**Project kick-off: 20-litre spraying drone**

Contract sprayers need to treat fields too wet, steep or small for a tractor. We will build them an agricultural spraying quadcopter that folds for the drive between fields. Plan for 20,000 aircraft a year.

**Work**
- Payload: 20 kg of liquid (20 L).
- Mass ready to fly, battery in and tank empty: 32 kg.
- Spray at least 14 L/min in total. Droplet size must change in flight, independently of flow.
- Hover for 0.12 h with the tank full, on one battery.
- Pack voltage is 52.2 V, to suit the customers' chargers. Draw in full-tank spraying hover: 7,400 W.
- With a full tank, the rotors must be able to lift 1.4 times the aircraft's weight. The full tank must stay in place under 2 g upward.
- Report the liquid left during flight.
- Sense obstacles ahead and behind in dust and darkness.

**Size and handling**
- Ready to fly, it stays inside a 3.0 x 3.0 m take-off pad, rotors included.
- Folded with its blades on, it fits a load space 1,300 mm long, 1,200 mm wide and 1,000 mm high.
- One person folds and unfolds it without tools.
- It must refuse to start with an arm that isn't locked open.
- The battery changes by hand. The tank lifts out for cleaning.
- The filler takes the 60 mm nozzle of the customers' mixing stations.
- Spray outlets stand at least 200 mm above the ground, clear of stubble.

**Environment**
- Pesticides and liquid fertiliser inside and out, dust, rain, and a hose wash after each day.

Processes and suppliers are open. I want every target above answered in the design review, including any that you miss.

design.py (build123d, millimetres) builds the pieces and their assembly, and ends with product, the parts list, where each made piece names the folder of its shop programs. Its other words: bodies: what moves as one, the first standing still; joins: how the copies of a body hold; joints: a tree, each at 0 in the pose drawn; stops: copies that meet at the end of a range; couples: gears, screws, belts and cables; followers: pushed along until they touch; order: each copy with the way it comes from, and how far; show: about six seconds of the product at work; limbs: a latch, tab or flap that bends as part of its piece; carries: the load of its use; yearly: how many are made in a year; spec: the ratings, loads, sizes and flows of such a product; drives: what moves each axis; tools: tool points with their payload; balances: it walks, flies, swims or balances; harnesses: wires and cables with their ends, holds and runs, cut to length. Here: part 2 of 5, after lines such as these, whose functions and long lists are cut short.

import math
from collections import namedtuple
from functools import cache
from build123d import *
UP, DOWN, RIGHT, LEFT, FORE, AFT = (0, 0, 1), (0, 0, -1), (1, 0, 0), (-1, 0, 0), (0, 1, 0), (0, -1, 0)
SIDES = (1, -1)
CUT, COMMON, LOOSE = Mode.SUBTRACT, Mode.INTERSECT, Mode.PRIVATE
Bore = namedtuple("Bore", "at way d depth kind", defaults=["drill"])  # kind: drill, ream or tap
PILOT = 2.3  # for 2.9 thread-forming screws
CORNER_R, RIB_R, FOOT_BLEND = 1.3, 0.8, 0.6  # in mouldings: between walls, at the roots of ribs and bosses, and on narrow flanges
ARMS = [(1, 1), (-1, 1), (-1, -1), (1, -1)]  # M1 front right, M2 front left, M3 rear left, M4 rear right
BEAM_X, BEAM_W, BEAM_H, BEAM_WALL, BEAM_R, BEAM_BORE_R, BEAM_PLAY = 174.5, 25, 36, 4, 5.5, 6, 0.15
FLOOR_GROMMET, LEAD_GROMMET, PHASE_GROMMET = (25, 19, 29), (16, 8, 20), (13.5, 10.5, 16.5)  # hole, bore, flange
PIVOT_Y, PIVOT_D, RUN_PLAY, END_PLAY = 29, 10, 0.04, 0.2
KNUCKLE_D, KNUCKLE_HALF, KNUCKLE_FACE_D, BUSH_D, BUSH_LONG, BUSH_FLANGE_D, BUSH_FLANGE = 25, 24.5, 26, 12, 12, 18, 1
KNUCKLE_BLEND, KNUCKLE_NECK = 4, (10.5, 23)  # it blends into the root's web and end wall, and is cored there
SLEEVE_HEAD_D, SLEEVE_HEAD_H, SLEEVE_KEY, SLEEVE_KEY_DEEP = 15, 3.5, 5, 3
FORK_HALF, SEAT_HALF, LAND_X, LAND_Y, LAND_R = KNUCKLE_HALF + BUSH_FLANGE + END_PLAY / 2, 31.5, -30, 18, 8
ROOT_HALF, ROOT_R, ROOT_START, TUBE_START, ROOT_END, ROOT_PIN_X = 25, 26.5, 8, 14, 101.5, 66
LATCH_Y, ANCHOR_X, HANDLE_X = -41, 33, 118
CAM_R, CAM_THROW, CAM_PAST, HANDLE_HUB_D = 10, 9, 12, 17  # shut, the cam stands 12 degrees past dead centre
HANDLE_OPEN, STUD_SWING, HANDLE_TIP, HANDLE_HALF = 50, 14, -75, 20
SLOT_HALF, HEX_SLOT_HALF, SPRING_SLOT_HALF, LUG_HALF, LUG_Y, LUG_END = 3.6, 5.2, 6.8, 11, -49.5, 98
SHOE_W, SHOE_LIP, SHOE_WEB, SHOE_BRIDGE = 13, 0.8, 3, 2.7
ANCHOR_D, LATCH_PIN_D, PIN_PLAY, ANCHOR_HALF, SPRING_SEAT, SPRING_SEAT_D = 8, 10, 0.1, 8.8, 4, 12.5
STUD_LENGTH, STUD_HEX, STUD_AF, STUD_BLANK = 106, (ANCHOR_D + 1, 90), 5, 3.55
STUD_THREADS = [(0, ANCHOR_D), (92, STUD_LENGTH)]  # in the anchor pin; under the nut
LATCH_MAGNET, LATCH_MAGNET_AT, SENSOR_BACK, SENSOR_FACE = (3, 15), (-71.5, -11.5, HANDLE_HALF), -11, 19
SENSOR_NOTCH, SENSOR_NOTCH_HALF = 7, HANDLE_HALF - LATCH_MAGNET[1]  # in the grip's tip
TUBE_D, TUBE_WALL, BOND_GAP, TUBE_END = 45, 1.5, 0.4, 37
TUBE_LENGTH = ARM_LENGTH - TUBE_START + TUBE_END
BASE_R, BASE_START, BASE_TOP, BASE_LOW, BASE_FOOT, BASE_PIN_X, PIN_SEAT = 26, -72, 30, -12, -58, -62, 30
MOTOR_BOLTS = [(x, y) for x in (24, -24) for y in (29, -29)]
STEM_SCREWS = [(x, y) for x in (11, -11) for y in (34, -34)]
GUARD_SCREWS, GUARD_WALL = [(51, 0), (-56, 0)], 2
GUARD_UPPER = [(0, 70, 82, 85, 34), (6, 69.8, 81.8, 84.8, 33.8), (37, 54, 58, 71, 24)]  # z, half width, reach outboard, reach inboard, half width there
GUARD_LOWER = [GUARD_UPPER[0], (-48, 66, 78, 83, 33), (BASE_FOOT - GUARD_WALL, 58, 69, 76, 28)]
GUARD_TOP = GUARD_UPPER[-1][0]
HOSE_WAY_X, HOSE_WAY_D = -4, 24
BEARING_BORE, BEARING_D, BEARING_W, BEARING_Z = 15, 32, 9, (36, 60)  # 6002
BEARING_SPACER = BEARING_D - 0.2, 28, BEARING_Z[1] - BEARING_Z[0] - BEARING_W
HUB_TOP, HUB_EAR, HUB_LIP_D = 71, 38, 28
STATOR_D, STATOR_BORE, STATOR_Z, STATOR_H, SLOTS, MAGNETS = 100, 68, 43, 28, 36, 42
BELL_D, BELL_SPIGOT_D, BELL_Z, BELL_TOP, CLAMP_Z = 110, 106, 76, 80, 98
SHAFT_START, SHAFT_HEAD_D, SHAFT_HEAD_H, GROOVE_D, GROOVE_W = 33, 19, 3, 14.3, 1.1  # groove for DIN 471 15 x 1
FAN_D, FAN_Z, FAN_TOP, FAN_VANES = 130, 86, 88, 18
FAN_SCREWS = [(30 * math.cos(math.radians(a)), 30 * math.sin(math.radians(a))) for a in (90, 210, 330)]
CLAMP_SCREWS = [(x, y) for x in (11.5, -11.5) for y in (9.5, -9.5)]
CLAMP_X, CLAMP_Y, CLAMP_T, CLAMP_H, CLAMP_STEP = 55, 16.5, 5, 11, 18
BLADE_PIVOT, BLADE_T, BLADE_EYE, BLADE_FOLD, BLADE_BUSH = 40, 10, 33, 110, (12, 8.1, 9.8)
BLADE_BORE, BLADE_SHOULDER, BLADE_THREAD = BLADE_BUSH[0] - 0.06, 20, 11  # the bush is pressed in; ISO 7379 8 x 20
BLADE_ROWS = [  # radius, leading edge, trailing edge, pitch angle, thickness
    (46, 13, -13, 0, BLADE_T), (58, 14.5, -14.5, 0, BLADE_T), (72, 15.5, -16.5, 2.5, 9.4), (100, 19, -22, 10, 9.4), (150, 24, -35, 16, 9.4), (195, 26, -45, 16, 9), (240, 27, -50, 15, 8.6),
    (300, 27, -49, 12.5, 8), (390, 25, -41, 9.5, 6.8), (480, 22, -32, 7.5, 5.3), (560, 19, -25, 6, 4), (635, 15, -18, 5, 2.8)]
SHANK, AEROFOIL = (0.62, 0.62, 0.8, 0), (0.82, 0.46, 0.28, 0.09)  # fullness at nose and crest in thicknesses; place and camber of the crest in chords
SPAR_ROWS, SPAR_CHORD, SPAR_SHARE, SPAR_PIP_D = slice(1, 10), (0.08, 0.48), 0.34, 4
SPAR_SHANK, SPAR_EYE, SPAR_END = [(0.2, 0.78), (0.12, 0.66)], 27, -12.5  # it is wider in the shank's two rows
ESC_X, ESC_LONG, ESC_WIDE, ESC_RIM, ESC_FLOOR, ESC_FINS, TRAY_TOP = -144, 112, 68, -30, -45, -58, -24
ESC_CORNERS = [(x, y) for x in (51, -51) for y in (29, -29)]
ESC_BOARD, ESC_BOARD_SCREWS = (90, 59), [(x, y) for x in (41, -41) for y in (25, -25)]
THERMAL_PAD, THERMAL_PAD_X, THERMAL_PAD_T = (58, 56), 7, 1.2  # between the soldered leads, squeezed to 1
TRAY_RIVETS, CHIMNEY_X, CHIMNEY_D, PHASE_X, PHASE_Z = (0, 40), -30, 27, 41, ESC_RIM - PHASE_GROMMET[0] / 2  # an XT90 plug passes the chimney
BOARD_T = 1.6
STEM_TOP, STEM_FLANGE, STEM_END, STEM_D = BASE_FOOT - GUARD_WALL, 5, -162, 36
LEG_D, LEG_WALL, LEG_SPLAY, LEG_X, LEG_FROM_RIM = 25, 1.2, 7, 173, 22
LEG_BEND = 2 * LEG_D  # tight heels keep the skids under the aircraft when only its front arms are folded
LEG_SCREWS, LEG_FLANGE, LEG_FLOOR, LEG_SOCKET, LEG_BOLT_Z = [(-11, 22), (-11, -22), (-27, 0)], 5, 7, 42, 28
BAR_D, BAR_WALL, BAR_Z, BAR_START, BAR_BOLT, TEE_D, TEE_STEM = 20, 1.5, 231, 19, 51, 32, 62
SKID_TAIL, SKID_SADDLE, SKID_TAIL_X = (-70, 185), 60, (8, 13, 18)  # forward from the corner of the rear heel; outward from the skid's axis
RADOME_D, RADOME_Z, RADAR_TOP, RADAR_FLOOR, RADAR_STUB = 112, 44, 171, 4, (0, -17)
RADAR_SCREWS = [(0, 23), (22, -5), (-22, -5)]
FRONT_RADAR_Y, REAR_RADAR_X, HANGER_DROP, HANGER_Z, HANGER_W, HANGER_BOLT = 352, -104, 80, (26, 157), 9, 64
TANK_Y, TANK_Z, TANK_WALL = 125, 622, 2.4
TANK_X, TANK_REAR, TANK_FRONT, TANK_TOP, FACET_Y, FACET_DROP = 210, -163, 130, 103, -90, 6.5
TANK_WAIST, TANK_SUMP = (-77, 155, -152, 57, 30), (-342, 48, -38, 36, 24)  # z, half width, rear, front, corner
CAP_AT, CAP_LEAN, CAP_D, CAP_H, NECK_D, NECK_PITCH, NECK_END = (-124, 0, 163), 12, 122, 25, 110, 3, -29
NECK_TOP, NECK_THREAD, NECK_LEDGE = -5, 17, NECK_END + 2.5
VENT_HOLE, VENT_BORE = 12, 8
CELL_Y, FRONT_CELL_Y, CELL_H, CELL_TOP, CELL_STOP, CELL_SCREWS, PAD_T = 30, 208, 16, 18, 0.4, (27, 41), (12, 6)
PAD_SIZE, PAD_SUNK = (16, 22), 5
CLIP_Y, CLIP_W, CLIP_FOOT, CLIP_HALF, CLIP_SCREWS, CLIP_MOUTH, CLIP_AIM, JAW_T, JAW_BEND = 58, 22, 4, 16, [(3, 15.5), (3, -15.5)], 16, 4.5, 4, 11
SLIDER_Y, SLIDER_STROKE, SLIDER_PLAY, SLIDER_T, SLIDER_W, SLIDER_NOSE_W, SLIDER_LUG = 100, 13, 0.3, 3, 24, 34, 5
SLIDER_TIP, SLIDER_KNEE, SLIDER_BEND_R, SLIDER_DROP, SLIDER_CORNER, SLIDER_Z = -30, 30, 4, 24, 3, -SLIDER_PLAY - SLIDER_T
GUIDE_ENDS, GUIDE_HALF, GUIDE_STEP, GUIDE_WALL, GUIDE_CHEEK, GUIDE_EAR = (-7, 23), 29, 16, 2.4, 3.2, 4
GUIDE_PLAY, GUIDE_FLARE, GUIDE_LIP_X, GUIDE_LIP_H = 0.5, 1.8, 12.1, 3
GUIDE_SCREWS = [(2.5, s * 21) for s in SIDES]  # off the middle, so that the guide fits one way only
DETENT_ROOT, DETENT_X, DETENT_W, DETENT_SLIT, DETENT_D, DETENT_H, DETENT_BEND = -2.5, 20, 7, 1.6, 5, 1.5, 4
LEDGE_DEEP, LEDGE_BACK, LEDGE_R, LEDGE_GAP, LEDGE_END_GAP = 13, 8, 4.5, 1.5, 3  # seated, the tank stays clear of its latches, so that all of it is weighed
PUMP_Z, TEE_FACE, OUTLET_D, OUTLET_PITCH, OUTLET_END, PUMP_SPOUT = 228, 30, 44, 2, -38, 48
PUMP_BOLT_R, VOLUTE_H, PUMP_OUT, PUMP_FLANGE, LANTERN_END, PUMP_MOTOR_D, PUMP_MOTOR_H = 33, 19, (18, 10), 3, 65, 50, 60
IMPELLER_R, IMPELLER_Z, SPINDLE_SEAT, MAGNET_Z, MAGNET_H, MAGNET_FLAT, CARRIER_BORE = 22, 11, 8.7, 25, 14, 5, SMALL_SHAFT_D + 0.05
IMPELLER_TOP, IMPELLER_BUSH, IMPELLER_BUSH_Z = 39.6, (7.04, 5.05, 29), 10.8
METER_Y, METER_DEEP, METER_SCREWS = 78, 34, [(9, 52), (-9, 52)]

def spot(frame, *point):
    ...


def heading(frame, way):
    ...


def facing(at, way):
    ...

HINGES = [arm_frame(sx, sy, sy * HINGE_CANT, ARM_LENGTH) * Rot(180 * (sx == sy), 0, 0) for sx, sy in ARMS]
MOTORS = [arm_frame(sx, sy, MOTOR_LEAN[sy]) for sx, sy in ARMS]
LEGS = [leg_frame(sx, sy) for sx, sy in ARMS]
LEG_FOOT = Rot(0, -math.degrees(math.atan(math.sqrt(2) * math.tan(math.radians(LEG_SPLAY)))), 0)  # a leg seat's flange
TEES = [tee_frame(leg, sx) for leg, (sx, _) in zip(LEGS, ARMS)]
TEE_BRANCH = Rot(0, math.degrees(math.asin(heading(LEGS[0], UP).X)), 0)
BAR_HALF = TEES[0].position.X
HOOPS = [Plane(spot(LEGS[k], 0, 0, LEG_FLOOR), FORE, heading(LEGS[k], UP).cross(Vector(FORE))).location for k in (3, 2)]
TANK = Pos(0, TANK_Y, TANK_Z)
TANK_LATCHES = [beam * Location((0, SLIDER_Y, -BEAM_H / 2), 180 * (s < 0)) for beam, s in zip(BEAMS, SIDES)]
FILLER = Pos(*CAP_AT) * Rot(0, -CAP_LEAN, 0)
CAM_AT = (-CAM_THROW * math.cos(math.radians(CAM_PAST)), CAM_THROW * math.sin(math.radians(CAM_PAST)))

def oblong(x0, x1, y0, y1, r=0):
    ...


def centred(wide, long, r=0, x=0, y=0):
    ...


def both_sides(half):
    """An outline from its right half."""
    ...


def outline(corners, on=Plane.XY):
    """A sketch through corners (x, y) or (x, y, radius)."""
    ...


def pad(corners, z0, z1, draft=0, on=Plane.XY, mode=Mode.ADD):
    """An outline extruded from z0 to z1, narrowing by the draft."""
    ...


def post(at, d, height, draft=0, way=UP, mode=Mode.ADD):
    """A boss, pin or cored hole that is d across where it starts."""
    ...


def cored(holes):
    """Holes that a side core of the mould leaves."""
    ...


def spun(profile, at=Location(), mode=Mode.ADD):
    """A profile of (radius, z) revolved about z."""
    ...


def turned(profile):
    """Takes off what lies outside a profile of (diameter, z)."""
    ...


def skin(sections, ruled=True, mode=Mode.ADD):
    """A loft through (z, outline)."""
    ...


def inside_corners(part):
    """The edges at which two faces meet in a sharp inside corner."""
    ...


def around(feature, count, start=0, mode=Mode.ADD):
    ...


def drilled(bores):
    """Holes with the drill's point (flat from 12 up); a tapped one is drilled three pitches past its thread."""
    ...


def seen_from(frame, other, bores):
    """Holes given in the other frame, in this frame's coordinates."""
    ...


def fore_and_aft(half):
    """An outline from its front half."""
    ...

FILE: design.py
def make_tank_latch_guide():
    """Its lips straddle the side beam; the pip on its sprung tongue keeps the latch shut or open"""
    (inner, outer), way, notch = GUIDE_ENDS, SLIDER_W / 2 + GUIDE_PLAY, SLIDER_NOSE_W / 2 + GUIDE_PLAY
    side, lip, floor, mouth = way + GUIDE_CHEEK, GUIDE_LIP_X + GUIDE_WALL, SLIDER_Z - GUIDE_WALL, way + GUIDE_FLARE + 1
    plan = fore_and_aft([(inner, notch, RIB_R), (-lip, notch, CORNER_R), (-lip, GUIDE_HALF, CORNER_R), (lip, GUIDE_HALF, CORNER_R), (lip, side, RIB_R), (outer, side)])
    with BuildPart() as guide:
        for z in (GUIDE_LIP_H, floor):
            pad(plan, SLIDER_Z, z, 1)
        for s in SIDES:
            with BuildPart(mode=CUT) as step:  # leaves an ear for the screw
                pad(oblong(-2 * lip, 2 * lip, s * GUIDE_STEP, s * 2 * GUIDE_HALF), floor - 1, -GUIDE_EAR, 1)
                fillet(step.edges().group_by(Axis.Z)[-1], RIB_R)
        pad(centred(2 * GUIDE_LIP_X, 3 * GUIDE_HALF), GUIDE_LIP_H, 0, 1, mode=CUT)  # seat on the beam
        fillet(inside_corners(guide.part).filter_by_position(Axis.Z, -0.1, 0.1), CORNER_R)
        with BuildPart(mode=CUT) as channel:  # the latch's way, flared for the radii at its shoulders
            pad(fore_and_aft([(inner - 1, mouth), (inner + GUIDE_FLARE, way, CORNER_R), (outer - GUIDE_FLARE, way, CORNER_R), (outer + 1, mouth)]), SLIDER_Z, GUIDE_LIP_H, -1)
            fillet(channel.edges().group_by(Axis.Z)[0], FOOT_BLEND)
        for s in SIDES:
            pad(oblong(DETENT_ROOT, outer + 2, s * DETENT_W / 2, s * (DETENT_W / 2 + DETENT_SLIT), FOOT_BLEND), floor, SLIDER_Z, 1, mode=CUT)
        post((DETENT_X, 0, SLIDER_Z), DETENT_D, DETENT_H, 45)
        for x, y in GUIDE_SCREWS:
            post((x, y, 0), 4.5, GUIDE_EAR, way=DOWN, mode=CUT)
    return guide.part


# Arms and latches

CLIP_BORES = [Bore((0, *at), RIGHT, 4.5, CLIP_FOOT + 1) for at in CLIP_SCREWS]
ROOT_BORES = [Bore((0, PIVOT_Y, KNUCKLE_HALF), DOWN, BUSH_D, 2 * KNUCKLE_HALF + 2, "ream"), Bore((ROOT_PIN_X, -PIN_SEAT, 0), FORE, 5, 11, "tap")]
ROOT_CORES = [((ROOT_END, 0, 0), TUBE_D - 0.4, ROOT_END - TUBE_START - 0.5, 0.8, LEFT), ((TUBE_START + 1, 0, 0), 40, 8, 2, LEFT)]
ROOT_SLOT = oblong(50, 110, -HEX_SLOT_HALF, HEX_SLOT_HALF), 51, PIN_SEAT, 1, Plane.XZ
SHOE_AT = HANDLE_X + CAM_AT[0] - CAM_R - SHOE_WEB, LATCH_Y - 0.5
HANDLE_SLOTS = [(oblong(-25, 0, -SLOT_HALF, SLOT_HALF), -14, LATCH_Y - LUG_Y - 0.5, 1, Plane.XZ), (oblong(-4, 24, -SPRING_SLOT_HALF, SPRING_SLOT_HALF, 2), -14, 16, 1, Plane.XZ),
                (centred(2 * SENSOR_NOTCH, 2 * SENSOR_NOTCH_HALF, 2, HANDLE_TIP), 8, 16, 1, Plane.XZ)]  # stud; springs and nut; sensor
HANDLE_BORES = [Bore((0, 0, LUG_HALF), DOWN, LATCH_PIN_D, 2 * LUG_HALF + 2, "ream"), Bore(LATCH_MAGNET_AT, DOWN, LATCH_MAGNET[0] + 0.1, LATCH_MAGNET[1] + 1)]
ANCHOR_BORES = [Bore((-ANCHOR_D / 2, 0, 0), RIGHT, 4, ANCHOR_D + 2, "tap")]
LATCH_PIN_BORES = [Bore((SPRING_SEAT, 0, 0), LEFT, STUD_AF, LATCH_PIN_D)]
SLEEVE_R, SLEEVE_END, SLEEVE_TOP = (PIVOT_D - RUN_PLAY) / 2, -SEAT_HALF - END_PLAY, SEAT_HALF + SLEEVE_HEAD_H
SLEEVE_PROFILE = [(0, SLEEVE_END), (SLEEVE_R - 0.5, SLEEVE_END), (SLEEVE_R, SLEEVE_END + 0.8), (SLEEVE_R, SEAT_HALF), (SLEEVE_HEAD_D / 2, SEAT_HALF), (SLEEVE_HEAD_D / 2, SLEEVE_TOP - 1),
                  (SLEEVE_HEAD_D / 2 - 1, SLEEVE_TOP), (0, SLEEVE_TOP)]
SLEEVE_BORES = [Bore((0, 0, SLEEVE_END), UP, 6, 14, "tap")]


def root_casting():
    with BuildPart() as root:
        post((ROOT_START + 1, 0, 0), 2 * ROOT_R, ROOT_END - ROOT_START - 1, way=RIGHT)
        pad(centred(300, 100), -ROOT_HALF, ROOT_HALF, mode=COMMON)
        with BuildSketch() as web:
            Polygon((ROOT_START, -26.8), (14.3, -26.8), (14.3, 20), (44, 20), (44, 24), (ROOT_START, PIVOT_Y), align=None)
            with Locations((0, PIVOT_Y)):
                Circle(KNUCKLE_D / 2)
            fillet(web.vertices().sort_by_distance((0, PIVOT_Y, 0)).filter_by(lambda corner: corner.Y < PIVOT_Y - 0.1)[:2], KNUCKLE_BLEND)
        for s in SIDES:
            extrude(web.sketch, ROOT_HALF, (0, 0, s), taper=1)
            pad([(54, -22), (54, -27), (70, -32), (90, LUG_Y), (LUG_END, LUG_Y), (LUG_END, -22)], 0, s * LUG_HALF, 0.6)  # fork for the stud
        for s in SIDES:
            post((0, PIVOT_Y, 0), BUSH_D - 2, ROOT_HALF, -1.5, (0, 0, s), CUT)
            post((*KNUCKLE_NECK, s * ROOT_HALF), 4.5, ROOT_HALF, 1.2, (0, 0, -s), CUT)
            pad(centred(10, SHOE_W + 0.3, 0, SHOE_AT[0] + 4.94, SHOE_AT[1]), s * LUG_HALF, 0, 0.6, mode=CUT)  # seat of the wear shoe
        pad(*ROOT_SLOT, CUT)
        cored(ROOT_CORES)
    return root.part


def tube_socket(mouth, floor, way):
    """The bored seat of an arm tube, with its lead-in."""
    r, deep = (TUBE_D + BOND_GAP) / 2, abs(mouth - floor)
    spun([(0, 0), (r + 0.5, 0), (r, 0.5), (r, deep), (0, deep)], facing((mouth, 0, 0), way), CUT)


def make_arm_root():
    with BuildPart() as root:
        add(root_casting())
        tube_socket(ROOT_END, TUBE_START, LEFT)
        for s in SIDES:
            post((0, PIVOT_Y, s * KNUCKLE_HALF), KNUCKLE_FACE_D, 1, way=(0, 0, s), mode=CUT)
        drilled(ROOT_BORES)
    return root.part


def make_sleeve_bolt():
    """Longer than the fork is wide, so that its screw can't pinch the hinge."""
    with BuildPart() as bolt:
        spun(SLEEVE_PROFILE)
        with BuildSketch(Plane.XY.offset(SLEEVE_TOP)):
            RegularPolygon(SLEEVE_KEY / 2, 6, major_radius=False)
        extrude(amount=-SLEEVE_KEY_DEEP, mode=CUT)
        drilled(SLEEVE_BORES)
    return bolt.part


def pin_profile(d, half):
    r = (d - PIN_PLAY) / 2
    return [(0, -half), (r - 0.5, -half), (r, 0.5 - half), (r, half - 0.5), (r - 0.5, half), (0, half)]


def make_anchor_pin():
    with BuildPart() as pin:
        spun(pin_profile(ANCHOR_D, ANCHOR_HALF))
        drilled(ANCHOR_BORES)
    return pin.part


def make_latch_pin():
    """It slides on the stud's hexagon, which keeps the handle upright; the disc springs bear on its flat."""
    with BuildPart() as pin:
        spun(pin_profile(LATCH_PIN_D, LUG_HALF))
        post((SPRING_SEAT, 0, 0), SPRING_SEAT_D, 2, way=RIGHT, mode=CUT)
        with BuildSketch(Plane.YZ):
            RegularPolygon((STUD_AF + PIN_PLAY) / 2, 6, major_radius=False, rotation=90)
        extrude(amount=LATCH_PIN_D, both=True, mode=CUT)
    return pin.part


def make_latch_stud():
    """Locked in the anchor pin; its hexagon holds it while the nut is set, and bears on the stop when it is swung out."""
    with BuildPart() as stud:
        post((0, 0, 0), STUD_BLANK, STUD_LENGTH)
        for low, high in STUD_THREADS:
            post((0, 0, low), 4, high - low)
        with BuildSketch(Plane.XY.offset(STUD_HEX[0])):
            RegularPolygon(STUD_AF / 2, 6, major_radius=False)
        extrude(amount=STUD_HEX[1] - STUD_HEX[0])
    return stud.part


def shoe_fork(x0, x1):
    half = SHOE_W / 2
    prong = [(LUG_HALF, half, 0.5), (LUG_HALF, -half, 0.5), (SLOT_HALF, -half, 1), (SLOT_HALF, half - SHOE_BRIDGE, 1)]
    pad([(y, z, r) for z, y, r in both_sides(prong)], x0, x1, on=Plane.YZ)


def make_wear_shoe():
    """The cam bears on it, and its lip keeps the shut stud in the fork"""
    face, half = SHOE_WEB + 0.05, SHOE_W / 2
    with BuildPart() as shoe:
        shoe_fork(0, face + SHOE_LIP)
        pad([(0, -half), (face + SHOE_LIP, -half), (face, 2.8 - half, CAM_R), (face, half), (0, half)], -LUG_HALF, LUG_HALF, mode=COMMON)
    return shoe.part


def handle_casting():
    """The grip lies over the stud; pressing the tail toward the tube lifts it."""
    back, tip = LUG_Y - LATCH_Y, HANDLE_TIP
    plan = [(tip, -14.5, 1), (-6, -14.5, 30), (22, -13, 25), (44.3, -31.4, 2.2), (47.8, -27.6, 2.2), (22, -5.5, 30), (4, 0), (0, back), (tip, back, 1)]
    with BuildPart() as handle:
        for s in SIDES:
            pad(plan, 0, s * 21, 0.8)
            post((*CAM_AT, 0), 2 * CAM_R, LUG_HALF + 1, 0.6, (0, 0, s))
            post((0, 0, 0), HANDLE_HUB_D, LUG_HALF + 1, 0.6, (0, 0, s))
            pad([(-13, -10), (3, -10), (3, -4), (-13, -4)], 0, s * (LUG_HALF + 1), 0.6)
            pad(oblong(-62, -56, back - 2, -STUD_AF / 2 - 0.5, 1), 0, s * STUD_AF / 2, 2)  # out of the fork it lands on the stud, so that the grip goes no further than shut
        pad([(-80, -HANDLE_HALF), (-60, -HANDLE_HALF), (-20, -LUG_HALF), (22, -LUG_HALF), (50, -8), (50, 8), (22, LUG_HALF), (-20, LUG_HALF), (-60, HANDLE_HALF), (-80, HANDLE_HALF)],
            -50, 50, on=Plane.XZ, mode=COMMON)
        for slot in HANDLE_SLOTS:
            pad(*slot, CUT)
    return handle.part


def make_latch_handle():
    with BuildPart() as handle:
        add(handle_casting())
        drilled(HANDLE_BORES)
    return handle.part


def tube_bores(k):
    r = TUBE_D / 2
    bores = [Bore((BASE_PIN_X, s * r, 0), (0, -s, 0), 5.2, 3) for s in SIDES] + seen_from(MOTORS[k], HINGES[k], [Bore((ROOT_PIN_X, -r, 0), FORE, 5.2, 3)])
    bores += [Bore((ESC_X + x, 0, -r), UP, 4.1, 3) for x in TRAY_RIVETS] + [Bore((ESC_X + CHIMNEY_X, 0, -r), UP, CHIMNEY_D, 8)]
    return bores + [Bore((HOSE_WAY_X, 0, -r), UP, HOSE_WAY_D, 7)] * (ARMS[k][1] < 0)


def make_arm_tube(k):
    with BuildPart() as tube:
        with BuildSketch(Plane.YZ.offset(TUBE_END)):
            Circle(TUBE_D / 2)
            Circle(TUBE_D / 2 - TUBE_WALL, mode=CUT)
        extrude(amount=-TUBE_LENGTH)
        drilled(tube_bores(k))
    return tube.part


BASE_CORES = [((BASE_START, 0, 0), TUBE_D - 0.4, TUBE_END - BASE_START - 0.5, 0.7, RIGHT)]
BASE_BORES = [
    *(Bore((x, y, BASE_TOP), DOWN, 5.5, BASE_TOP - BASE_LOW + 1) for x, y in MOTOR_BOLTS),
    *(Bore((x, y, BASE_FOOT), UP, 3, 12, "tap") for x, y in STEM_SCREWS),
    *(Bore((x, y, GUARD_TOP - GUARD_WALL), DOWN, 3, 7.5, "tap") for x, y in GUARD_SCREWS),
    *(Bore((BASE_PIN_X, s * PIN_SEAT, 0), (0, -s, 0), 5, 10, "tap") for s in SIDES),
    Bore((HOSE_WAY_X, 0, -BASE_R), UP, HOSE_WAY_D, 9)]


def base_casting():
    """A sleeve with a ribbed table for the motor and four feet for the guard"""
    top, guard = BASE_TOP + 0.5, GUARD_TOP - GUARD_WALL
    with BuildPart() as base:
        spun([(0, BASE_START), (BASE_R, BASE_START), (BASE_R, TUBE_END + 2.5, 3), (0, TUBE_END + 3.5)], facing((0, 0, 0), RIGHT) * Rot(0, 0, 50))
        for s in SIDES:
            pad(centred(4.4, 58, 0, s * MOTOR_BOLTS[0][0]), 0, top, 1.2)
            pad(centred(48, 4.4, 0, 0, s * 26.3), 0, top, 1.2)
            pad(centred(22, 4, 0, 0, s * STEM_SCREWS[0][1]), 0, BASE_FOOT + 8, 1)
            for end in (6, -6):
                pad(oblong(BASE_PIN_X - 6, BASE_PIN_X + 6, s * 22, s * PIN_SEAT), 0, end, 0.6)
        for x, y in MOTOR_BOLTS:
            post((x, y, 0), 12, top, 1)
            post((x, y, 0), 12, -BASE_LOW, 1.5, DOWN)
        for x, y in STEM_SCREWS:
            post((x, y, 0), 8, -BASE_FOOT, 0.7, DOWN)
            pad(oblong(x - 1.9, x + 1.9, math.copysign(22.5, y), y), 0, BASE_FOOT + 14, 1)
        pad(oblong(TUBE_END + 1, GUARD_SCREWS[0][0], -2, 2), 0, 22, 1.2)
        for x, y in GUARD_SCREWS:
            post((x, y, 0), 7.6, guard, 1)
        for x, y in MOTOR_BOLTS:
            post((x, y, top), 5, top, 1.5, DOWN, CUT)
            post((x, y, BASE_LOW), 5, -BASE_LOW, 2.5, mode=CUT)
        cored(BASE_CORES)
    return base.part


def make_motor_base():
    with BuildPart() as base:
        add(base_casting())
        tube_socket(BASE_START, TUBE_END, RIGHT)
        pad(centred(70, 80), BASE_TOP, BASE_TOP + 1, mode=CUT)
        drilled(BASE_BORES)
    return base.part


def guard_body(rows, wall=0, mode=Mode.ADD):
    """Round outboard, boxed toward the speed controller."""
    sections = []
    for k, (z, r, tip, back, half) in enumerate(rows):
        r, tip, back, half, last = r - wall, tip - wall, back - wall, half - wall, k == len(rows) - 1
        side = [(-back, half, 8 - wall), (-r / 2, r, 30), (tip, r, r - 3)]
        sections.append((z - last * math.copysign(wall, z), [*((x, -y, c) for x, y, c in side), *reversed(side)]))
    return skin(sections, mode=mode)


def make_upper_guard():
    with BuildPart() as guard:
        guard_body(GUARD_UPPER)
        guard_body(GUARD_UPPER, GUARD_WALL, CUT)
        fillet(inside_corners(guard.part).group_by(Axis.Z)[-1], GUARD_WALL)
        post((-60, 0, 0), TUBE_D + 1, 40, way=LEFT, mode=CUT)
        post((0, 0, GUARD_TOP), 94, 4, way=DOWN, mode=CUT)
        for x, y in GUARD_SCREWS:
            post((x, y, GUARD_TOP), 3.4, GUARD_WALL, way=DOWN, mode=CUT)
    return guard.part


def guard_notch(mode):
    """For the tube and, under it, the phase leads."""
    post((-70, 0, 0), TUBE_D + 1, 30, way=LEFT, mode=mode)
    pad([(-12, -45, 4), (12, -45, 4), (14, 0), (-14, 0)], -100, -70, on=Plane.YZ, mode=mode)


def make_lower_guard():
    with BuildPart() as guard:
        guard_body(GUARD_LOWER)
        guard_body(GUARD_LOWER, GUARD_WALL, CUT)
        fillet(inside_corners(guard.part).group_by(Axis.Z)[0], GUARD_WALL)
        guard_notch(CUT)
        for x, y, d in [(0, 0, 30), *((x, y, 3.4) for x, y in STEM_SCREWS)]:
            post((x, y, STEM_TOP), d, GUARD_WALL, mode=CUT)
    return guard.part


# Motors and rotors

HUB_BORES = [Bore((x, y, BASE_TOP), UP, 5, HUB_EAR - BASE_TOP + 2, "tap") for x, y in MOTOR_BOLTS]
BELL_BORES = [*(Bore((x, y, CLAMP_Z), DOWN, 4, 14, "tap") for x, y in CLAMP_SCREWS), *(Bore((x, y, BELL_TOP), DOWN, 3, 9, "tap") for x, y in FAN_SCREWS)]
BELL_BORE = BEARING_BORE - 0.04  # pressed on the shaft
BELL_NOSE = BEARING_Z[1] + BEARING_W


def hub_casting():
    """A bearing tube and the stator's seat, joined by six spokes that let the cooling air through"""
    foot, r = BASE_TOP - 0.5, STATOR_BORE / 2
    with BuildPart() as hub:
        pad(centred(62, 73, 7), foot, BASE_TOP + 4, 2)
        post((0, 0, foot), 2 * r + 4, STATOR_Z + 0.5 - foot, 1)
        post((0, 0, foot), 2 * r + 2, HUB_TOP - foot, 0.8)
        for x, y in MOTOR_BOLTS:
            post((x, y, foot), 11.5, HUB_EAR - foot, 2)
        post((0, 0, HUB_TOP), 2 * r - 5, HUB_TOP - foot, 1.2, DOWN, CUT)
        around(pad(oblong(17, r - 1, -2.3, 2.3), foot, HUB_TOP - 3, 1.4, mode=LOOSE), 6, 30)
        post((0, 0, foot), BEARING_D + 8, HUB_TOP - foot, 1)
        post((0, 0, foot), BEARING_D - 1, BELL_NOSE - 0.5 - foot, 1.5, mode=CUT)
        post((0, 0, BELL_NOSE - 1), HUB_LIP_D, 4, 3, mode=CUT)
    return hub.part


def make_stator_hub():
    r, bore = STATOR_BORE / 2, BEARING_D / 2
    with BuildPart() as hub:
        add(hub_casting())
        spun([(0, 20), (60, 20), (60, BASE_TOP), (bore + 0.5, BASE_TOP), (bore, BASE_TOP + 0.5), (bore, BELL_NOSE), (0, BELL_NOSE)], mode=CUT)  # seat of two 6002 bearings
        spun([(r, STATOR_Z), (50, STATOR_Z), (50, HUB_TOP), (r - 0.5, HUB_TOP), (r, HUB_TOP - 0.5)], mode=CUT)
        drilled(HUB_BORES)
    return hub.part


def make_bearing_spacer():
    return ring(*BEARING_SPACER)


def make_bearing_cap():
    """Its dish stands on the motor base, which keeps it in."""
    r, low, foot = BEARING_D / 2 + 0.04, BASE_TOP + 0.6, BASE_R + 0.2
    with BuildPart() as cap:
        spun([(0, foot), (9, foot), (11, low), (r, low), (r, low + 2.8), (r - 0.4, BEARING_Z[0]), (r - 1.7, BEARING_Z[0]), (r - 1.8, low + 1.6), (10, low + 1.6), (8, foot + 1.6), (0, foot + 1.6)])
    return cap.part


def bell_casting():
    r = BELL_D / 2
    with BuildPart() as bell:
        spun([(r - 6, BELL_Z), (r - 5.8, BELL_Z - 3), (r - 1.6, BELL_Z - 3), (r - 1.4, BELL_Z - 0.5), (r + 0.4, BELL_Z - 0.5), (r + 0.5, BELL_Z), (r + 0.3, BELL_TOP), (r - 5.8, BELL_TOP)])
        around(pad(oblong(9, r - 3, -5, 5), BELL_Z, BELL_TOP, 3, mode=LOOSE), 6, 30)
        post((0, 0, BELL_Z), 44, BELL_TOP - BELL_Z, 3)
        post((0, 0, BELL_Z), 23, CLAMP_Z + 0.5 - BELL_Z, 1.2)
        post((0, 0, BELL_Z), 20.4, BELL_Z - BELL_NOSE + 0.5, 2, DOWN)
        for x, y in CLAMP_SCREWS:
            pad(oblong(5, math.hypot(x, y) + 4.2, -4.2, 4.2, 3), BELL_Z, CLAMP_Z + 0.5, 1.2, Plane((0, 0, 0), (x, y, 0)))
        for x, y in FAN_SCREWS:
            post((x, y, BELL_Z), 8, 3, 3, DOWN)
        post((0, 0, CLAMP_Z + 0.5), BEARING_BORE - 0.8, 31, 1, DOWN, CUT)
    return bell.part


def make_rotor_bell():
    r, spigot, bore = BELL_D / 2, BELL_SPIGOT_D / 2 - 0.02, BELL_BORE / 2
    with BuildPart() as bell:
        add(bell_casting())
        spun([(bore, BELL_NOSE), (spigot, BELL_NOSE), (spigot, BELL_Z), (r, BELL_Z), (r, CLAMP_Z), (bore + 0.5, CLAMP_Z), (bore, CLAMP_Z - 0.5)], mode=COMMON)
        drilled(BELL_BORES)
    return bell.part


def make_rotor_shaft():
    r, head, groove = BEARING_BORE / 2, SHAFT_HEAD_D / 2 - 0.03, BEARING_Z[0]
    with BuildPart() as shaft:
        spun([(0, SHAFT_START), (r - 0.5, SHAFT_START), (r, SHAFT_START + 0.5), (r, groove - GROOVE_W), (GROOVE_D / 2, groove - GROOVE_W), (GROOVE_D / 2, groove), (r, groove),
              (r, CLAMP_Z), (head, CLAMP_Z), (head, CLAMP_Z + SHAFT_HEAD_H), (0, CLAMP_Z + SHAFT_HEAD_H)])
    return shaft.part


def make_fan_cover():
    r = FAN_D / 2
    with BuildPart() as cover:
        spun([(21, FAN_Z), (r, FAN_Z), (r, FAN_TOP, 1), (21, FAN_TOP)])
        around(pad(oblong(40, r - 4, -0.7, 0.7), FAN_Z, BELL_TOP, 1, mode=LOOSE), FAN_VANES)
        for x, y in FAN_SCREWS:
            post((x, y, FAN_Z), 7, FAN_Z - BELL_TOP, 1, DOWN)
            post((x, y, BELL_TOP), 3.5, FAN_TOP - BELL_TOP, 0.5, mode=CUT)
    return cover.part


def clamp_forging():
    with BuildPart() as clamp:
        pad(centred(2 * CLAMP_X, 2 * CLAMP_Y, 15), 0, CLAMP_T + 1, 5)
        pad(centred(2 * CLAMP_STEP + 10, 2 * CLAMP_Y, 3), 0, CLAMP_H + 1, 5)
    return clamp.part


def make_blade_clamp():
    """Two of these, face to face, make the fork for both blades."""
    with BuildPart() as clamp:
        add(clamp_forging())
        pad(both_sides([(60, 0), (60, CLAMP_T), (CLAMP_STEP, CLAMP_T), (CLAMP_STEP, CLAMP_H)]), -20, 20, on=Plane.XZ, mode=COMMON)
        for x, y, d in [(0, 0, SHAFT_HEAD_D), *((s * BLADE_PIVOT, 0, 8) for s in SIDES), *((x, y, 4.3) for x, y in CLAMP_SCREWS)]:
            post((x, y, 0), d, CLAMP_H, mode=CUT)
    return clamp.part


def blade_section(row, hand, side):
    """Control points of a section's back (side 1), camber line (0) or face (-1), from the leading edge."""
    radius, lead, trail, pitch, thick = row
    chord, blend = lead - trail, min(pitch / BLADE_ROWS[-1][3], 1)
    nose, full, crest, camber = (a + blend * (b - a) for a, b in zip(SHANK, AEROFOIL))
    poles = [(lead, 0), (lead, side * nose * thick), (lead - crest * chord, camber * chord + side * full * thick), (trail, side * 0.5)]
    return [(radius - BLADE_PIVOT, hand * y, y * math.tan(math.radians(pitch)) + z) for y, z in poles]


def blade_body(hand):
    """hand: 1 turns counterclockwise, -1 clockwise."""
    sections = []
    for row in BLADE_ROWS:
        back, face = (blade_section(row, hand, side) for side in SIDES)
        with BuildLine(mode=LOOSE) as aerofoil:
            Bezier(*back)
            Line(back[-1], face[-1])
            Bezier(*face[::-1])
        sections.append(Face(aerofoil.wire()))
    with BuildPart() as blade:
        loft(sections)
        Cylinder(BLADE_EYE / 2, BLADE_T, rotation=(0, 0, 180))
        Cylinder(BLADE_BORE / 2, BLADE_T, mode=CUT)
    return blade.part


def spar_edges(hand):
    """Front edge, rear edge and thickness of the blade's spar at each of its rows."""
    rows = BLADE_ROWS[SPAR_ROWS]
    lines = [Edge.make_bezier(*blade_section(row, hand, 0)) for row in rows]
    chords = SPAR_SHANK + [SPAR_CHORD] * len(rows)
    return [(*(line @ at + Vector(0, 0, row[3] / 50) for at in chord), SPAR_SHARE * row[4]) for line, row, chord in zip(lines, rows, chords)]


def spar_body(hand):
    """It starts in a ring round the blade's bush."""
    sections, r, half = [], SPAR_EYE / 2, BLADE_T / 5
    for front, rear, thick in spar_edges(hand):
        x, y = (front - rear).length / 2, thick / 2
        sections.append(outline(both_sides([(x - y / 2, -y), (x, 0), (x - y / 2, y)]), Plane((front + rear) / 2, front - rear, RIGHT)))
    with BuildPart(mode=LOOSE) as spar:
        loft(sections, ruled=True)
        extrude(sections[0], BLADE_ROWS[SPAR_ROWS][0][0] - BLADE_PIVOT, LEFT)
        spun([(0, -half), (r - 0.5, -half), (r, 0), (r - 0.5, half), (0, half)])
        split(bisect_by=Plane.YZ.offset(SPAR_END))
        Cylinder(BLADE_BORE / 2, BLADE_T, mode=CUT)
    return spar.part


def spar_pips(hand, mode=Mode.ADD):
    """They hold the spar in the second mould."""
    for front, rear, _ in spar_edges(hand)[1::2]:
        post((front + rear) / 2 + Vector(2 * SPAR_PIP_D, 0, -8), SPAR_PIP_D, 16, mode=mode)


def make_blade_spar(hand):
    # The solid blade is moulded in two shots, so that neither is thick enough to void
    body, core = blade_body(hand), spar_body(hand)
    with BuildPart() as spar:
        spar_pips(hand)
        add(body, mode=COMMON)
        add(core)
    return spar.part


def make_blade(hand):
    body, core = blade_body(hand), spar_body(hand)
    with BuildPart() as blade:
        add(body)
        spar_pips(hand, CUT)
        add(core, mode=CUT)
    return blade.part


# Speed controllers

ESC_BORES = [*(Bore((x, y, ESC_RIM), DOWN, 3.4, 19) for x, y in ESC_CORNERS), *(Bore((x, y, ESC_FLOOR + 1), DOWN, 3, 6, "tap") for x, y in ESC_BOARD_SCREWS)]
ESC_NOTCH = both_sides([(PHASE_GROMMET[0] / 2, ESC_RIM - PHASE_GROMMET[0], 6.5), (PHASE_GROMMET[0] / 2 + 0.4, ESC_RIM)]), ESC_LONG / 2 - 6, ESC_LONG / 2 + 1, 0, Plane.YZ  # for the phase leads


def esc_casting():
    with BuildPart() as case:
        pad(centred(ESC_LONG, ESC_WIDE, 5), ESC_RIM, ESC_FLOOR - 3, 1.2)
        pad(centred(ESC_LONG - 5, ESC_WIDE - 5, 3), ESC_RIM, ESC_FLOOR, 2.5, mode=CUT)
        for x, y in ESC_CORNERS:
            post((x, y, ESC_FLOOR), 8.8, ESC_RIM - ESC_FLOOR, 2.5)
        for x, y in ESC_BOARD_SCREWS:
            post((x, y, ESC_FLOOR), 6.5, 1, 3)
            post((x, y, ESC_FLOOR - 3), 7, 7, 3, DOWN)
        for k in range(-4, 5):
            pad(centred(ESC_LONG - (24 if abs(k) > 3 else 6), 2.6, 0, 0, 7 * k), ESC_FLOOR - 3, ESC_FINS, 2.5)
        for x0, x1 in ((CHIMNEY_X - 10, CHIMNEY_X + 6), (PHASE_X - 4.5, PHASE_X + 4.5)):
            pad(oblong(x0, x1, -13, 13, 3), ESC_FLOOR, ESC_FLOOR - 1.3, 5, mode=CUT)  # under the soldered leads
        pad(*ESC_NOTCH, CUT)
    return case.part


def make_controller_case():
    # The fitted board is potted in silicone, which isn't drawn
    with BuildPart() as case:
        add(esc_casting())
        drilled(ESC_BORES)
    return case.part

def make_controller_tray():
    with BuildPart() as tray:
        pad(centred(ESC_LONG, ESC_WIDE, 5), ESC_RIM, TRAY_TOP, 2)
        pad(centred(ESC_LONG - 4.5, ESC_WIDE - 4.5, 3), ESC_RIM, TRAY_TOP - 2, 2, mode=CUT)
        for x in (-50, -10, 20, 50):
            pad(centred(2, 38, 0, x), TRAY_TOP, -13, 1)  # saddles
        post((CHIMNEY_X, 0, TRAY_TOP), CHIMNEY_D + 4, 8, 1)
        for x in TRAY_RIVETS:
            post((x, 0, TRAY_TOP), 8, 3, 1)
        for x, y in ESC_CORNERS:
            pad(oblong(x - math.copysign(3.3, x), x + math.copysign(3.6, x), y - math.copysign(3.3, y), y + math.copysign(3.6, y), 2.5), TRAY_TOP - 2, ESC_RIM, 1)
            post((x, y, TRAY_TOP), 7, 4, 1)
            post((x, y, ESC_RIM), PILOT, 8.4, mode=CUT)
        post((-60, 0, 0), TUBE_D, 120, way=RIGHT, mode=CUT)
        post((CHIMNEY_X, 0, TRAY_TOP), CHIMNEY_D - 0.4, 7.5, 1)  # lines the hole in the tube
        for x, d in [(CHIMNEY_X, CHIMNEY_D - 3), *((x, 4.1) for x in TRAY_RIVETS)]:
            post((x, 0, TRAY_TOP - 2), d, 12, -1, mode=CUT)
    return tray.part


def plate(size, holes=(), leads=(), thick=BOARD_T):
    """A bare circuit board or a die-cut pad. leads: the large holes of its terminals, (x, y, width, length)."""
    with BuildPart() as flat:
        with BuildSketch():
            RectangleRounded(*size, 2)
            for x, y, d, long in [*((x, y, 3.2, 3.2) for x, y in holes), *leads]:
                with Locations((x, y)):
                    if long != d:
                        SlotOverall(max(d, long), min(d, long), 90 * (long > d), mode=CUT)
                    else:
                        Circle(d / 2, mode=CUT)
        extrude(amount=thick)
    return flat.part


def make_controller_board():
    return plate(ESC_BOARD, ESC_BOARD_SCREWS, [*((CHIMNEY_X, 7 * s, 4.4, 4.4) for s in SIDES), *((PHASE_X, 7.2 * k, 3, 3) for k in (-1, 0, 1))])


def make_thermal_pad():
    return plate(THERMAL_PAD, thick=THERMAL_PAD_T)


# Landing gear

LEG_SEAT_BORES = [*seen_from(Location(), LEG_FOOT, [Bore((x, y, 0), UP, 5.5, LEG_FLANGE + 1) for x, y in LEG_SCREWS]), Bore((0, 17, LEG_BOLT_Z), AFT, 4.5, 35)]
TEE_CORES = [((0, 0, 18), LEG_D + 0.8, 36, 0.5, DOWN)]
TEE_BORES = [Bore((0, TEE_D / 2, 0), AFT, 4.5, TEE_D + 1)]
BAR_BORES = [Bore((s * (BAR_HALF - BAR_BOLT), BAR_D / 2, 0), AFT, 4.5, BAR_D + 1) for s in SIDES]
HOOP_BORES = [b for k in (0, 3) for frame in (LEGS[k] * Pos(0, 0, LEG_BOLT_Z), TEES[k]) for b in seen_from(HOOPS[0], frame, [Bore((0, LEG_D / 2, 0), AFT, 4.5, LEG_D + 1)])]


def leg_seat_casting():
    with BuildPart() as seat:
        post((0, 0, -4), LEG_D + 9, LEG_SOCKET + 4, 1)
        split(bisect_by=Plane(LEG_FOOT))
        pad([(19, -12, 8), (19, 12, 8), (-11, 33, 8), (-36, 8, 8), (-36, -8, 8), (-11, -33, 8)], 0, LEG_FLANGE, 12, Plane(LEG_FOOT))
        post((0, 0, LEG_SOCKET), LEG_D - 0.6, LEG_SOCKET - LEG_FLOOR - 0.5, 1.5, DOWN, CUT)
        post((0, 0, LEG_FLOOR + 1), 19, 12, 2, DOWN, CUT)
    return seat.part


def make_leg_seat():
    with BuildPart() as seat:
        add(leg_seat_casting())
        post((0, 0, LEG_FLOOR), LEG_D + 0.3, LEG_SOCKET, mode=CUT)
        drilled(LEG_SEAT_BORES)
    return seat.part


def hoop_corners():
    """Rear top, rear heel, front heel and front top of a hoop, in its own plane."""
    corners = []
    for k in (3, 0):
        top, down = spot(LEGS[k], 0, 0, LEG_FLOOR), heading(LEGS[k], UP)
        corners += [top, top + down * ((LEG_D / 2 - top.Z) / down.Z)][::1 if k else -1]
    return [(p.X, p.Y) for p in map(Plane(HOOPS[0]).to_local_coords, corners)]


def hoop_bores(sx):
    return [b._replace(at=(b.at.X, b.at.Y, sx * b.at.Z), way=(b.way.X, b.way.Y, sx * b.way.Z)) for b in HOOP_BORES]


def make_landing_hoop(sx):
    with BuildPart() as hoop:
        with BuildLine() as path:
            FilletPolyline(*hoop_corners(), radius=LEG_BEND)
        with BuildSketch(Plane(path.line @ 0, UP, path.line % 0)):
            Circle(LEG_D / 2)
            Circle(LEG_D / 2 - LEG_WALL, mode=CUT)
        sweep(path=path.line)
        drilled(hoop_bores(sx))
    return hoop.part


HEELS = [Plane(spot(hoop, *hoop_corners()[1]), (s, 0, 0), (0, 0, s)).location for hoop, s in zip(HOOPS, SIDES)]  # x outward, y forward


def make_skid_tail():
    """Keeps the aircraft from tipping back when only its front arms are folded; its saddle is bonded to the straight skid"""
    (rear, front), (lip, inner, outer) = SKID_TAIL, SKID_TAIL_X
    with BuildPart() as tail:
        pad(oblong(rear, front, -LEG_D / 2, LEG_D / 2, 5), lip, outer, on=Plane.YZ)
        pad(oblong(rear - 1, SKID_SADDLE, -LEG_D, LEG_D), lip - 1, inner, on=Plane.YZ, mode=CUT)  # passes beside the heel
        post((0, SKID_SADDLE - 1, 0), LEG_D + 0.1, front - SKID_SADDLE + 2, way=FORE, mode=CUT)
    return tail.part


def make_crossbar():
    with BuildPart() as bar:
        with BuildSketch(Plane.YZ):
            Circle(BAR_D / 2)
            Circle(BAR_D / 2 - BAR_WALL, mode=CUT)
        extrude(amount=BAR_HALF - BAR_START, both=True)
        drilled(BAR_BORES)
    return bar.part


def tee_moulding():
    side = Plane(TEE_BRANCH * Plane.XZ.location)
    with BuildPart() as tee:
        post((0, 0, 0), BAR_D - 2 * BAR_WALL - 0.3, TEE_STEM + 2, way=heading(TEE_BRANCH, RIGHT))
        post((0, 0, 0), BAR_D, BAR_START - 0.3, way=heading(TEE_BRANCH, RIGHT))
        Cylinder(TEE_D / 2, 40)
        for s in SIDES:
            for x0, x1 in ((17, 31), (33.5, BAR_BOLT - 4), (BAR_BOLT + 4, TEE_STEM + 5)):
                pad(oblong(x0, x1, -6, 6, 1), s * 11, s * 1.5, 1, side, CUT)
            pad(oblong(TEE_STEM, TEE_STEM + 9, -12, 12), s * 11, 0, 1, side, CUT)
            for z in SIDES:
                pad(oblong(-20, 20, z * 17, z * 25), s * 17, 0, 1, Plane.XZ, CUT)
        post(spot(TEE_BRANCH, BAR_BOLT, -10, 0), 4.5, 20, way=FORE, mode=CUT)
        cored(TEE_CORES)
    return tee.part


def make_crossbar_tee():
    with BuildPart() as tee:
        add(tee_moulding())
        drilled(TEE_BORES)
    return tee.part


# Radars

RADAR_BORES = [*(Bore((x, y, 0), UP, 4.5, RADAR_FLOOR + 1) for x, y in RADAR_SCREWS), Bore((*RADAR_STUB, 0), UP, 24.5, RADAR_FLOOR + 1)]
HANGER_BORES = [Bore((-6, -HANGER_BOLT, HANGER_W / 2), RIGHT, 3.4, 13), Bore((0, -HANGER_DROP, HANGER_W), DOWN, BAR_D, HANGER_W + 1)]


def radar_casting():
    with BuildPart() as base:
        spun([(0, 0), (35, 0, 3), (36, 17, 2), (50, 19, 2), (54.88, 24), (55.1, RADOME_Z), (53.7, RADOME_Z), (53.5, RADOME_Z + 5), (52, RADOME_Z + 5), (51.3, 25, 2),
              (48.5, 21.8, 2), (33.3, 19.6, 4), (32.4, RADAR_FLOOR, 1), (0, RADAR_FLOOR)])
    return base.part


def make_radar_base():
    with BuildPart() as base:
        add(radar_casting())
        drilled(RADAR_BORES)
    return base.part


def make_radome():
    r = RADOME_D / 2
    with BuildPart() as dome:
        spun([(r, RADOME_Z), (r - 1.15, RADAR_TOP, 4), (0, RADAR_TOP), (0, RADAR_TOP - 2.2), (r - 3.35, RADAR_TOP - 2.2, 2), (r - 2.2, RADOME_Z)])
    return dome.part


def hanger_moulding():
    """One bolt across the slit draws both eyes shut."""
    with BuildPart() as hanger:
        post((0, 0, 0), 117, HANGER_W, 0.6)
        post((0, -HANGER_DROP, 0), BAR_D + 8, HANGER_W, 0.6)
        pad(oblong(-6, 6, -HANGER_DROP, -50), 0, HANGER_W, 0.6)
        post((0, 0, 0), 109.8, HANGER_W, -0.55, mode=CUT)
        post((0, -HANGER_DROP, 0), BAR_D - 0.6, HANGER_W, -0.5, mode=CUT)
        pad(oblong(-1, 1, -HANGER_DROP, -50), HANGER_W, 0, 1, mode=CUT)
    return hanger.part


def make_radar_hanger():
    with BuildPart() as hanger:
        add(hanger_moulding())
        drilled(HANGER_BORES)
    return hanger.part


# Tank

NECK_CREST = [(NECK_D - 4, NECK_TOP), (NECK_D - 4, NECK_TOP - 3), (NECK_D, NECK_TOP - 4.5), (NECK_D, NECK_LEDGE)]  # sealing lip and thread
TANK_BORES = [Bore((0, 0, TANK_SUMP[0]), UP, 25, 6)]


def tank_body(wall=0):
    """The tank's outside, or its room inside a wall."""
    x, rear, front = TANK_X - wall, TANK_REAR + wall, TANK_FRONT - wall

    def level(row, z, inset=wall):
        _, half, back, fore, r = row
        return z, both_sides([(half - inset + back / 50, back + inset, r - inset), (half - inset, 0), (half - inset - fore / 50, fore - wall, r - inset)])

    with BuildPart() as tank:
        pad(both_sides([(x - 3, rear, 48 - wall), (x, 0, 900), (x - 4, front, 75 - wall)]), wall, TANK_TOP - wall)
        fillet(tank.edges().group_by(Axis.Z)[-1], 30 - wall)
        fillet(tank.edges().group_by(Axis.Z)[0], 8 - wall)
        split(bisect_by=Plane((0, FACET_Y, TANK_TOP - wall), z_dir=(0, FACET_DROP, TANK_REAR - FACET_Y)))  # the top falls toward the battery
        skin([level(TANK_SUMP, TANK_SUMP[0] + wall, 0.7 * wall), level(TANK_WAIST, TANK_WAIST[0]), level(TANK_WAIST, 10)])
        floor = tank.faces().filter_by(Plane.XY).filter_by_position(Axis.Z, wall - 1, wall + 1)[0]
        fillet(floor.inner_wires()[0].edges(), 2.5 + wall)
        fillet(tank.edges().group_by(Axis.Z)[0], 7 - wall)
        spun([(0, -88), (68 - wall, -88), (62 - 0.95 * wall, -50 - 0.45 * wall, 12 - wall), (NECK_D / 2 - 2 - wall, -38 - 0.35 * wall, 4 + wall), (NECK_D / 2 - 2 - wall, NECK_END), (0, NECK_END)], FILLER)
        collar = tank.faces().filter_by(GeomType.CONE).sort_by(SortBy.AREA)[-1]
        fillet([edge for edge in collar.edges() if edge.bounding_box().max.Z < TANK_TOP + 0.5], 3 + wall)
        for px, py, way in ((BEAM_X, CELL_Y, -1), (-BEAM_X, CELL_Y, -1), (0, FRONT_CELL_Y, 1)):
            with BuildPart(mode=CUT) as groove:  # three grooves locate it on the weighing pads
                flare, end = 4.2 + 0.58 * wall, py - TANK_Y - way * PAD_SIZE[1] / 2
                pad(oblong(px - PAD_SIZE[0] / 2 - flare, px + PAD_SIZE[0] / 2 + flare, end - way * flare, way * 200, 3 + flare), wall, PAD_SUNK + wall, 30)
                pad(oblong(px - 16.5, px + 16.5, end - way * 8.5, way * 210), -2, wall)
                fillet(groove.faces().filter_by(Plane.XY).sort_by(Axis.Z)[1].inner_wires()[0].edges(), 6.5 - wall)
                fillet(groove.edges().group_by(Axis.Z)[-1], 2 + wall)
        ledge, end = spot(TANK.inverse() * TANK_LATCHES[0], 0, 0, SLIDER_Z - LEDGE_GAP).Z, SLIDER_Y + SLIDER_NOSE_W / 2 + LEDGE_END_GAP - TANK_Y
        back, low, high, mouth = TANK_WAIST[1] - LEDGE_DEEP - wall, ledge - wall, ledge + LEDGE_BACK + 0.41 * wall, TANK_WAIST[1] + 5
        for s in SIDES:
            with BuildPart(mode=CUT) as recess:  # ledge for a latch: its front end stops the tank sliding aft, and its rear end is open for the mould
                section = [(s * back, low, 2 + wall), (s * mouth, low), (s * mouth, high + mouth - back), (s * back, high, 2 + wall)][::s]
                extrude(outline(section, Plane.XZ.offset(-end - wall)), -TANK_REAR, (-s / 50, -1, 0))
                fillet(recess.edges().group_by(Axis.Y)[-1].filter_by_position(Axis.X, 1 - mouth, mouth - 1), 1.9 + wall)
            fillet(tank.edges(Select.NEW), LEDGE_R - wall)
    return tank.part


def make_tank():
    with BuildPart() as tank:
        add(tank_body())
        add(tank_body(TANK_WALL), mode=CUT)
        drilled(TANK_BORES)
    return tank.part


def neck_moulding():
    r = NECK_D / 2
    with BuildPart() as neck:
        spun([(r - 7.5, NECK_END), (r + 2, NECK_END), (r + 2, NECK_LEDGE), (r + 0.6, NECK_LEDGE), (r + 0.3, NECK_TOP), (r - 4.5, NECK_TOP), (r - 4.8, NECK_LEDGE), (r - 7.4, NECK_LEDGE)])
    return neck.part


def make_filler_neck():
    with BuildPart() as neck:
        add(neck_moulding())
        turned(NECK_CREST)
    return neck.part


def filler_cap_moulding():
    r, bore = CAP_D / 2, (NECK_D - NECK_PITCH) / 2
    with BuildPart() as cap:
        spun([(VENT_HOLE / 2, 0), (14, 0), (15, -1), (38, -1), (39, 0), (44, 0), (45, -1), (48, -1), (49, 0), (r - 3.4, 0, 3), (r - 3, -CAP_H + 3), (r, -CAP_H + 2.5), (r, -CAP_H),
              (bore - 0.1, -CAP_H), (bore - 0.35, -3.4), (VENT_HOLE / 2, -3.4)])
        around(pad(oblong(r - 4.2, r - 1.6, -4, 4, 1), -CAP_H + 2, -2.5, 0.8, mode=LOOSE), 8, 22.5)  # grip
        with PolarLocations(r - 6.5, 8):
            Box(12, 4, 2, mode=CUT)  # notches in the rim
    return cap.part


def make_filler_cap():
    with BuildPart() as cap:
        add(filler_cap_moulding())
        post((0, 0, -CAP_H), NECK_D - NECK_PITCH, CAP_H - 3.4, mode=CUT)
        post((0, 0, -CAP_H), NECK_D, NECK_THREAD, mode=CUT)
    return cap.part


# Outlet and pumps

SWITCH_CORES = [((0, -30, 0), 8, 14, 1, FORE)]
INLET_CORES = {s: [((s * TEE_FACE, y, 0), d, depth, draft, (-s, 0, 0)) for y, d, depth, draft in (
    (0, 27.6, 1.6, 0), (0, 22.4, 20, 0.9), (PUMP_BOLT_R, PILOT, 9.5, 0), (-PUMP_BOLT_R, PILOT, 9.5, 0))] for s in SIDES}
OUTLET_CREST = [(OUTLET_D - 2.6, OUTLET_END), (OUTLET_D - 2.6, OUTLET_END + 2), (OUTLET_D, OUTLET_END + 3), (OUTLET_D, OUTLET_END + 19)]
OUTLET_BORES = [Bore((0, -30, 0), FORE, 10, 15, "tap")]


def outlet_moulding():
    r, top = OUTLET_D / 2, TANK_Z + TANK_SUMP[0] - PUMP_Z
    with BuildPart() as tee:
        spun([(0, OUTLET_END), (r + 0.2, OUTLET_END), (r + 0.7, 0), (r + 0.1, top), (0, top)])
        post((-TEE_FACE + 1, 0, 0), 29, 2 * TEE_FACE - 2, way=RIGHT)
        for s in SIDES:
            with BuildPart():  # flange for a pump
                pad([(s * (TEE_FACE - 4.2), 0), (s * (TEE_FACE - 3.8), -17), (s * TEE_FACE, -17), (s * TEE_FACE, 17), (s * (TEE_FACE - 3.8), 17)], -40, 40, on=Plane.XZ)
                pad(both_sides([(20, -18), (PUMP_BOLT_R + 2, 0), (20, 18)]), -40, 40, on=Plane.YZ, mode=COMMON)
            for y in SIDES:
                spun([(0, 0), (3.5, 0), (3.5, 11.5), (0, 12.5)], facing((s * TEE_FACE, y * PUMP_BOLT_R, 0), (-s, 0, 0)))
        spun([(0, 0), (8, 0), (8, 30), (0, 30)], facing((0, 0, 0), AFT))  # boss of the level sensor
        pad(oblong(-16, 16, 14, 60, 4), -2.2, 2.2)  # carries the flow meter
        for s in SIDES:
            pad(oblong(s * 13.2, s * 16, 14, 44), 2.2, 12, 0.8)
            pad(oblong(s * 13.2, s * 16, 14, 56), -2.2, -12, 0.8)
        post((0, 0, OUTLET_END), 36.7, -OUTLET_END, 0.6, mode=CUT)
        post((0, 0, top), 37, top, 0.6, DOWN, CUT)
        cored(SWITCH_CORES + INLET_CORES[1] + INLET_CORES[-1])
        for x, y in METER_SCREWS:
            post((x, y, -3), 4.5, 6, mode=CUT)
    return tee.part


def make_outlet_tee():
    with BuildPart() as tee:
        add(outlet_moulding())
        turned(OUTLET_CREST)
        drilled(OUTLET_BORES)
    return tee.part


def strainer_cap_moulding():
    r, bore, seat, rim = OUTLET_D / 2, (OUTLET_D - OUTLET_PITCH) / 2, OUTLET_END - 1.6, OUTLET_END + 12
    with BuildPart() as cap:
        spun([(0, seat - 14), (18, seat - 14, 3), (19.5, seat - 3), (r + 3.6, seat - 3, 1), (r + 4, rim), (bore - 0.1, rim), (bore - 0.3, seat), (16.5, seat), (15.3, seat - 11), (0, seat - 11)])
        around(pad(oblong(17, r + 2, -1, 1), seat - 2.5, seat - 11, 1, mode=LOOSE), 8)  # grip
    return cap.part


def make_strainer_cap():
    with BuildPart() as cap:
        add(strainer_cap_moulding())
        for d, depth in ((OUTLET_D - OUTLET_PITCH, 13.6), (OUTLET_D, 10)):
            post((0, 0, OUTLET_END + 12), d, depth, way=DOWN, mode=CUT)
    return cap.part


VOLUTE_CORES = [((PUMP_OUT[0], PUMP_SPOUT, PUMP_OUT[1]), 8.4, 44, 0.5, AFT)]
IMPELLER_BORES = [Bore((0, 0, IMPELLER_TOP), DOWN, 7, IMPELLER_TOP - IMPELLER_Z + 1, "ream")]
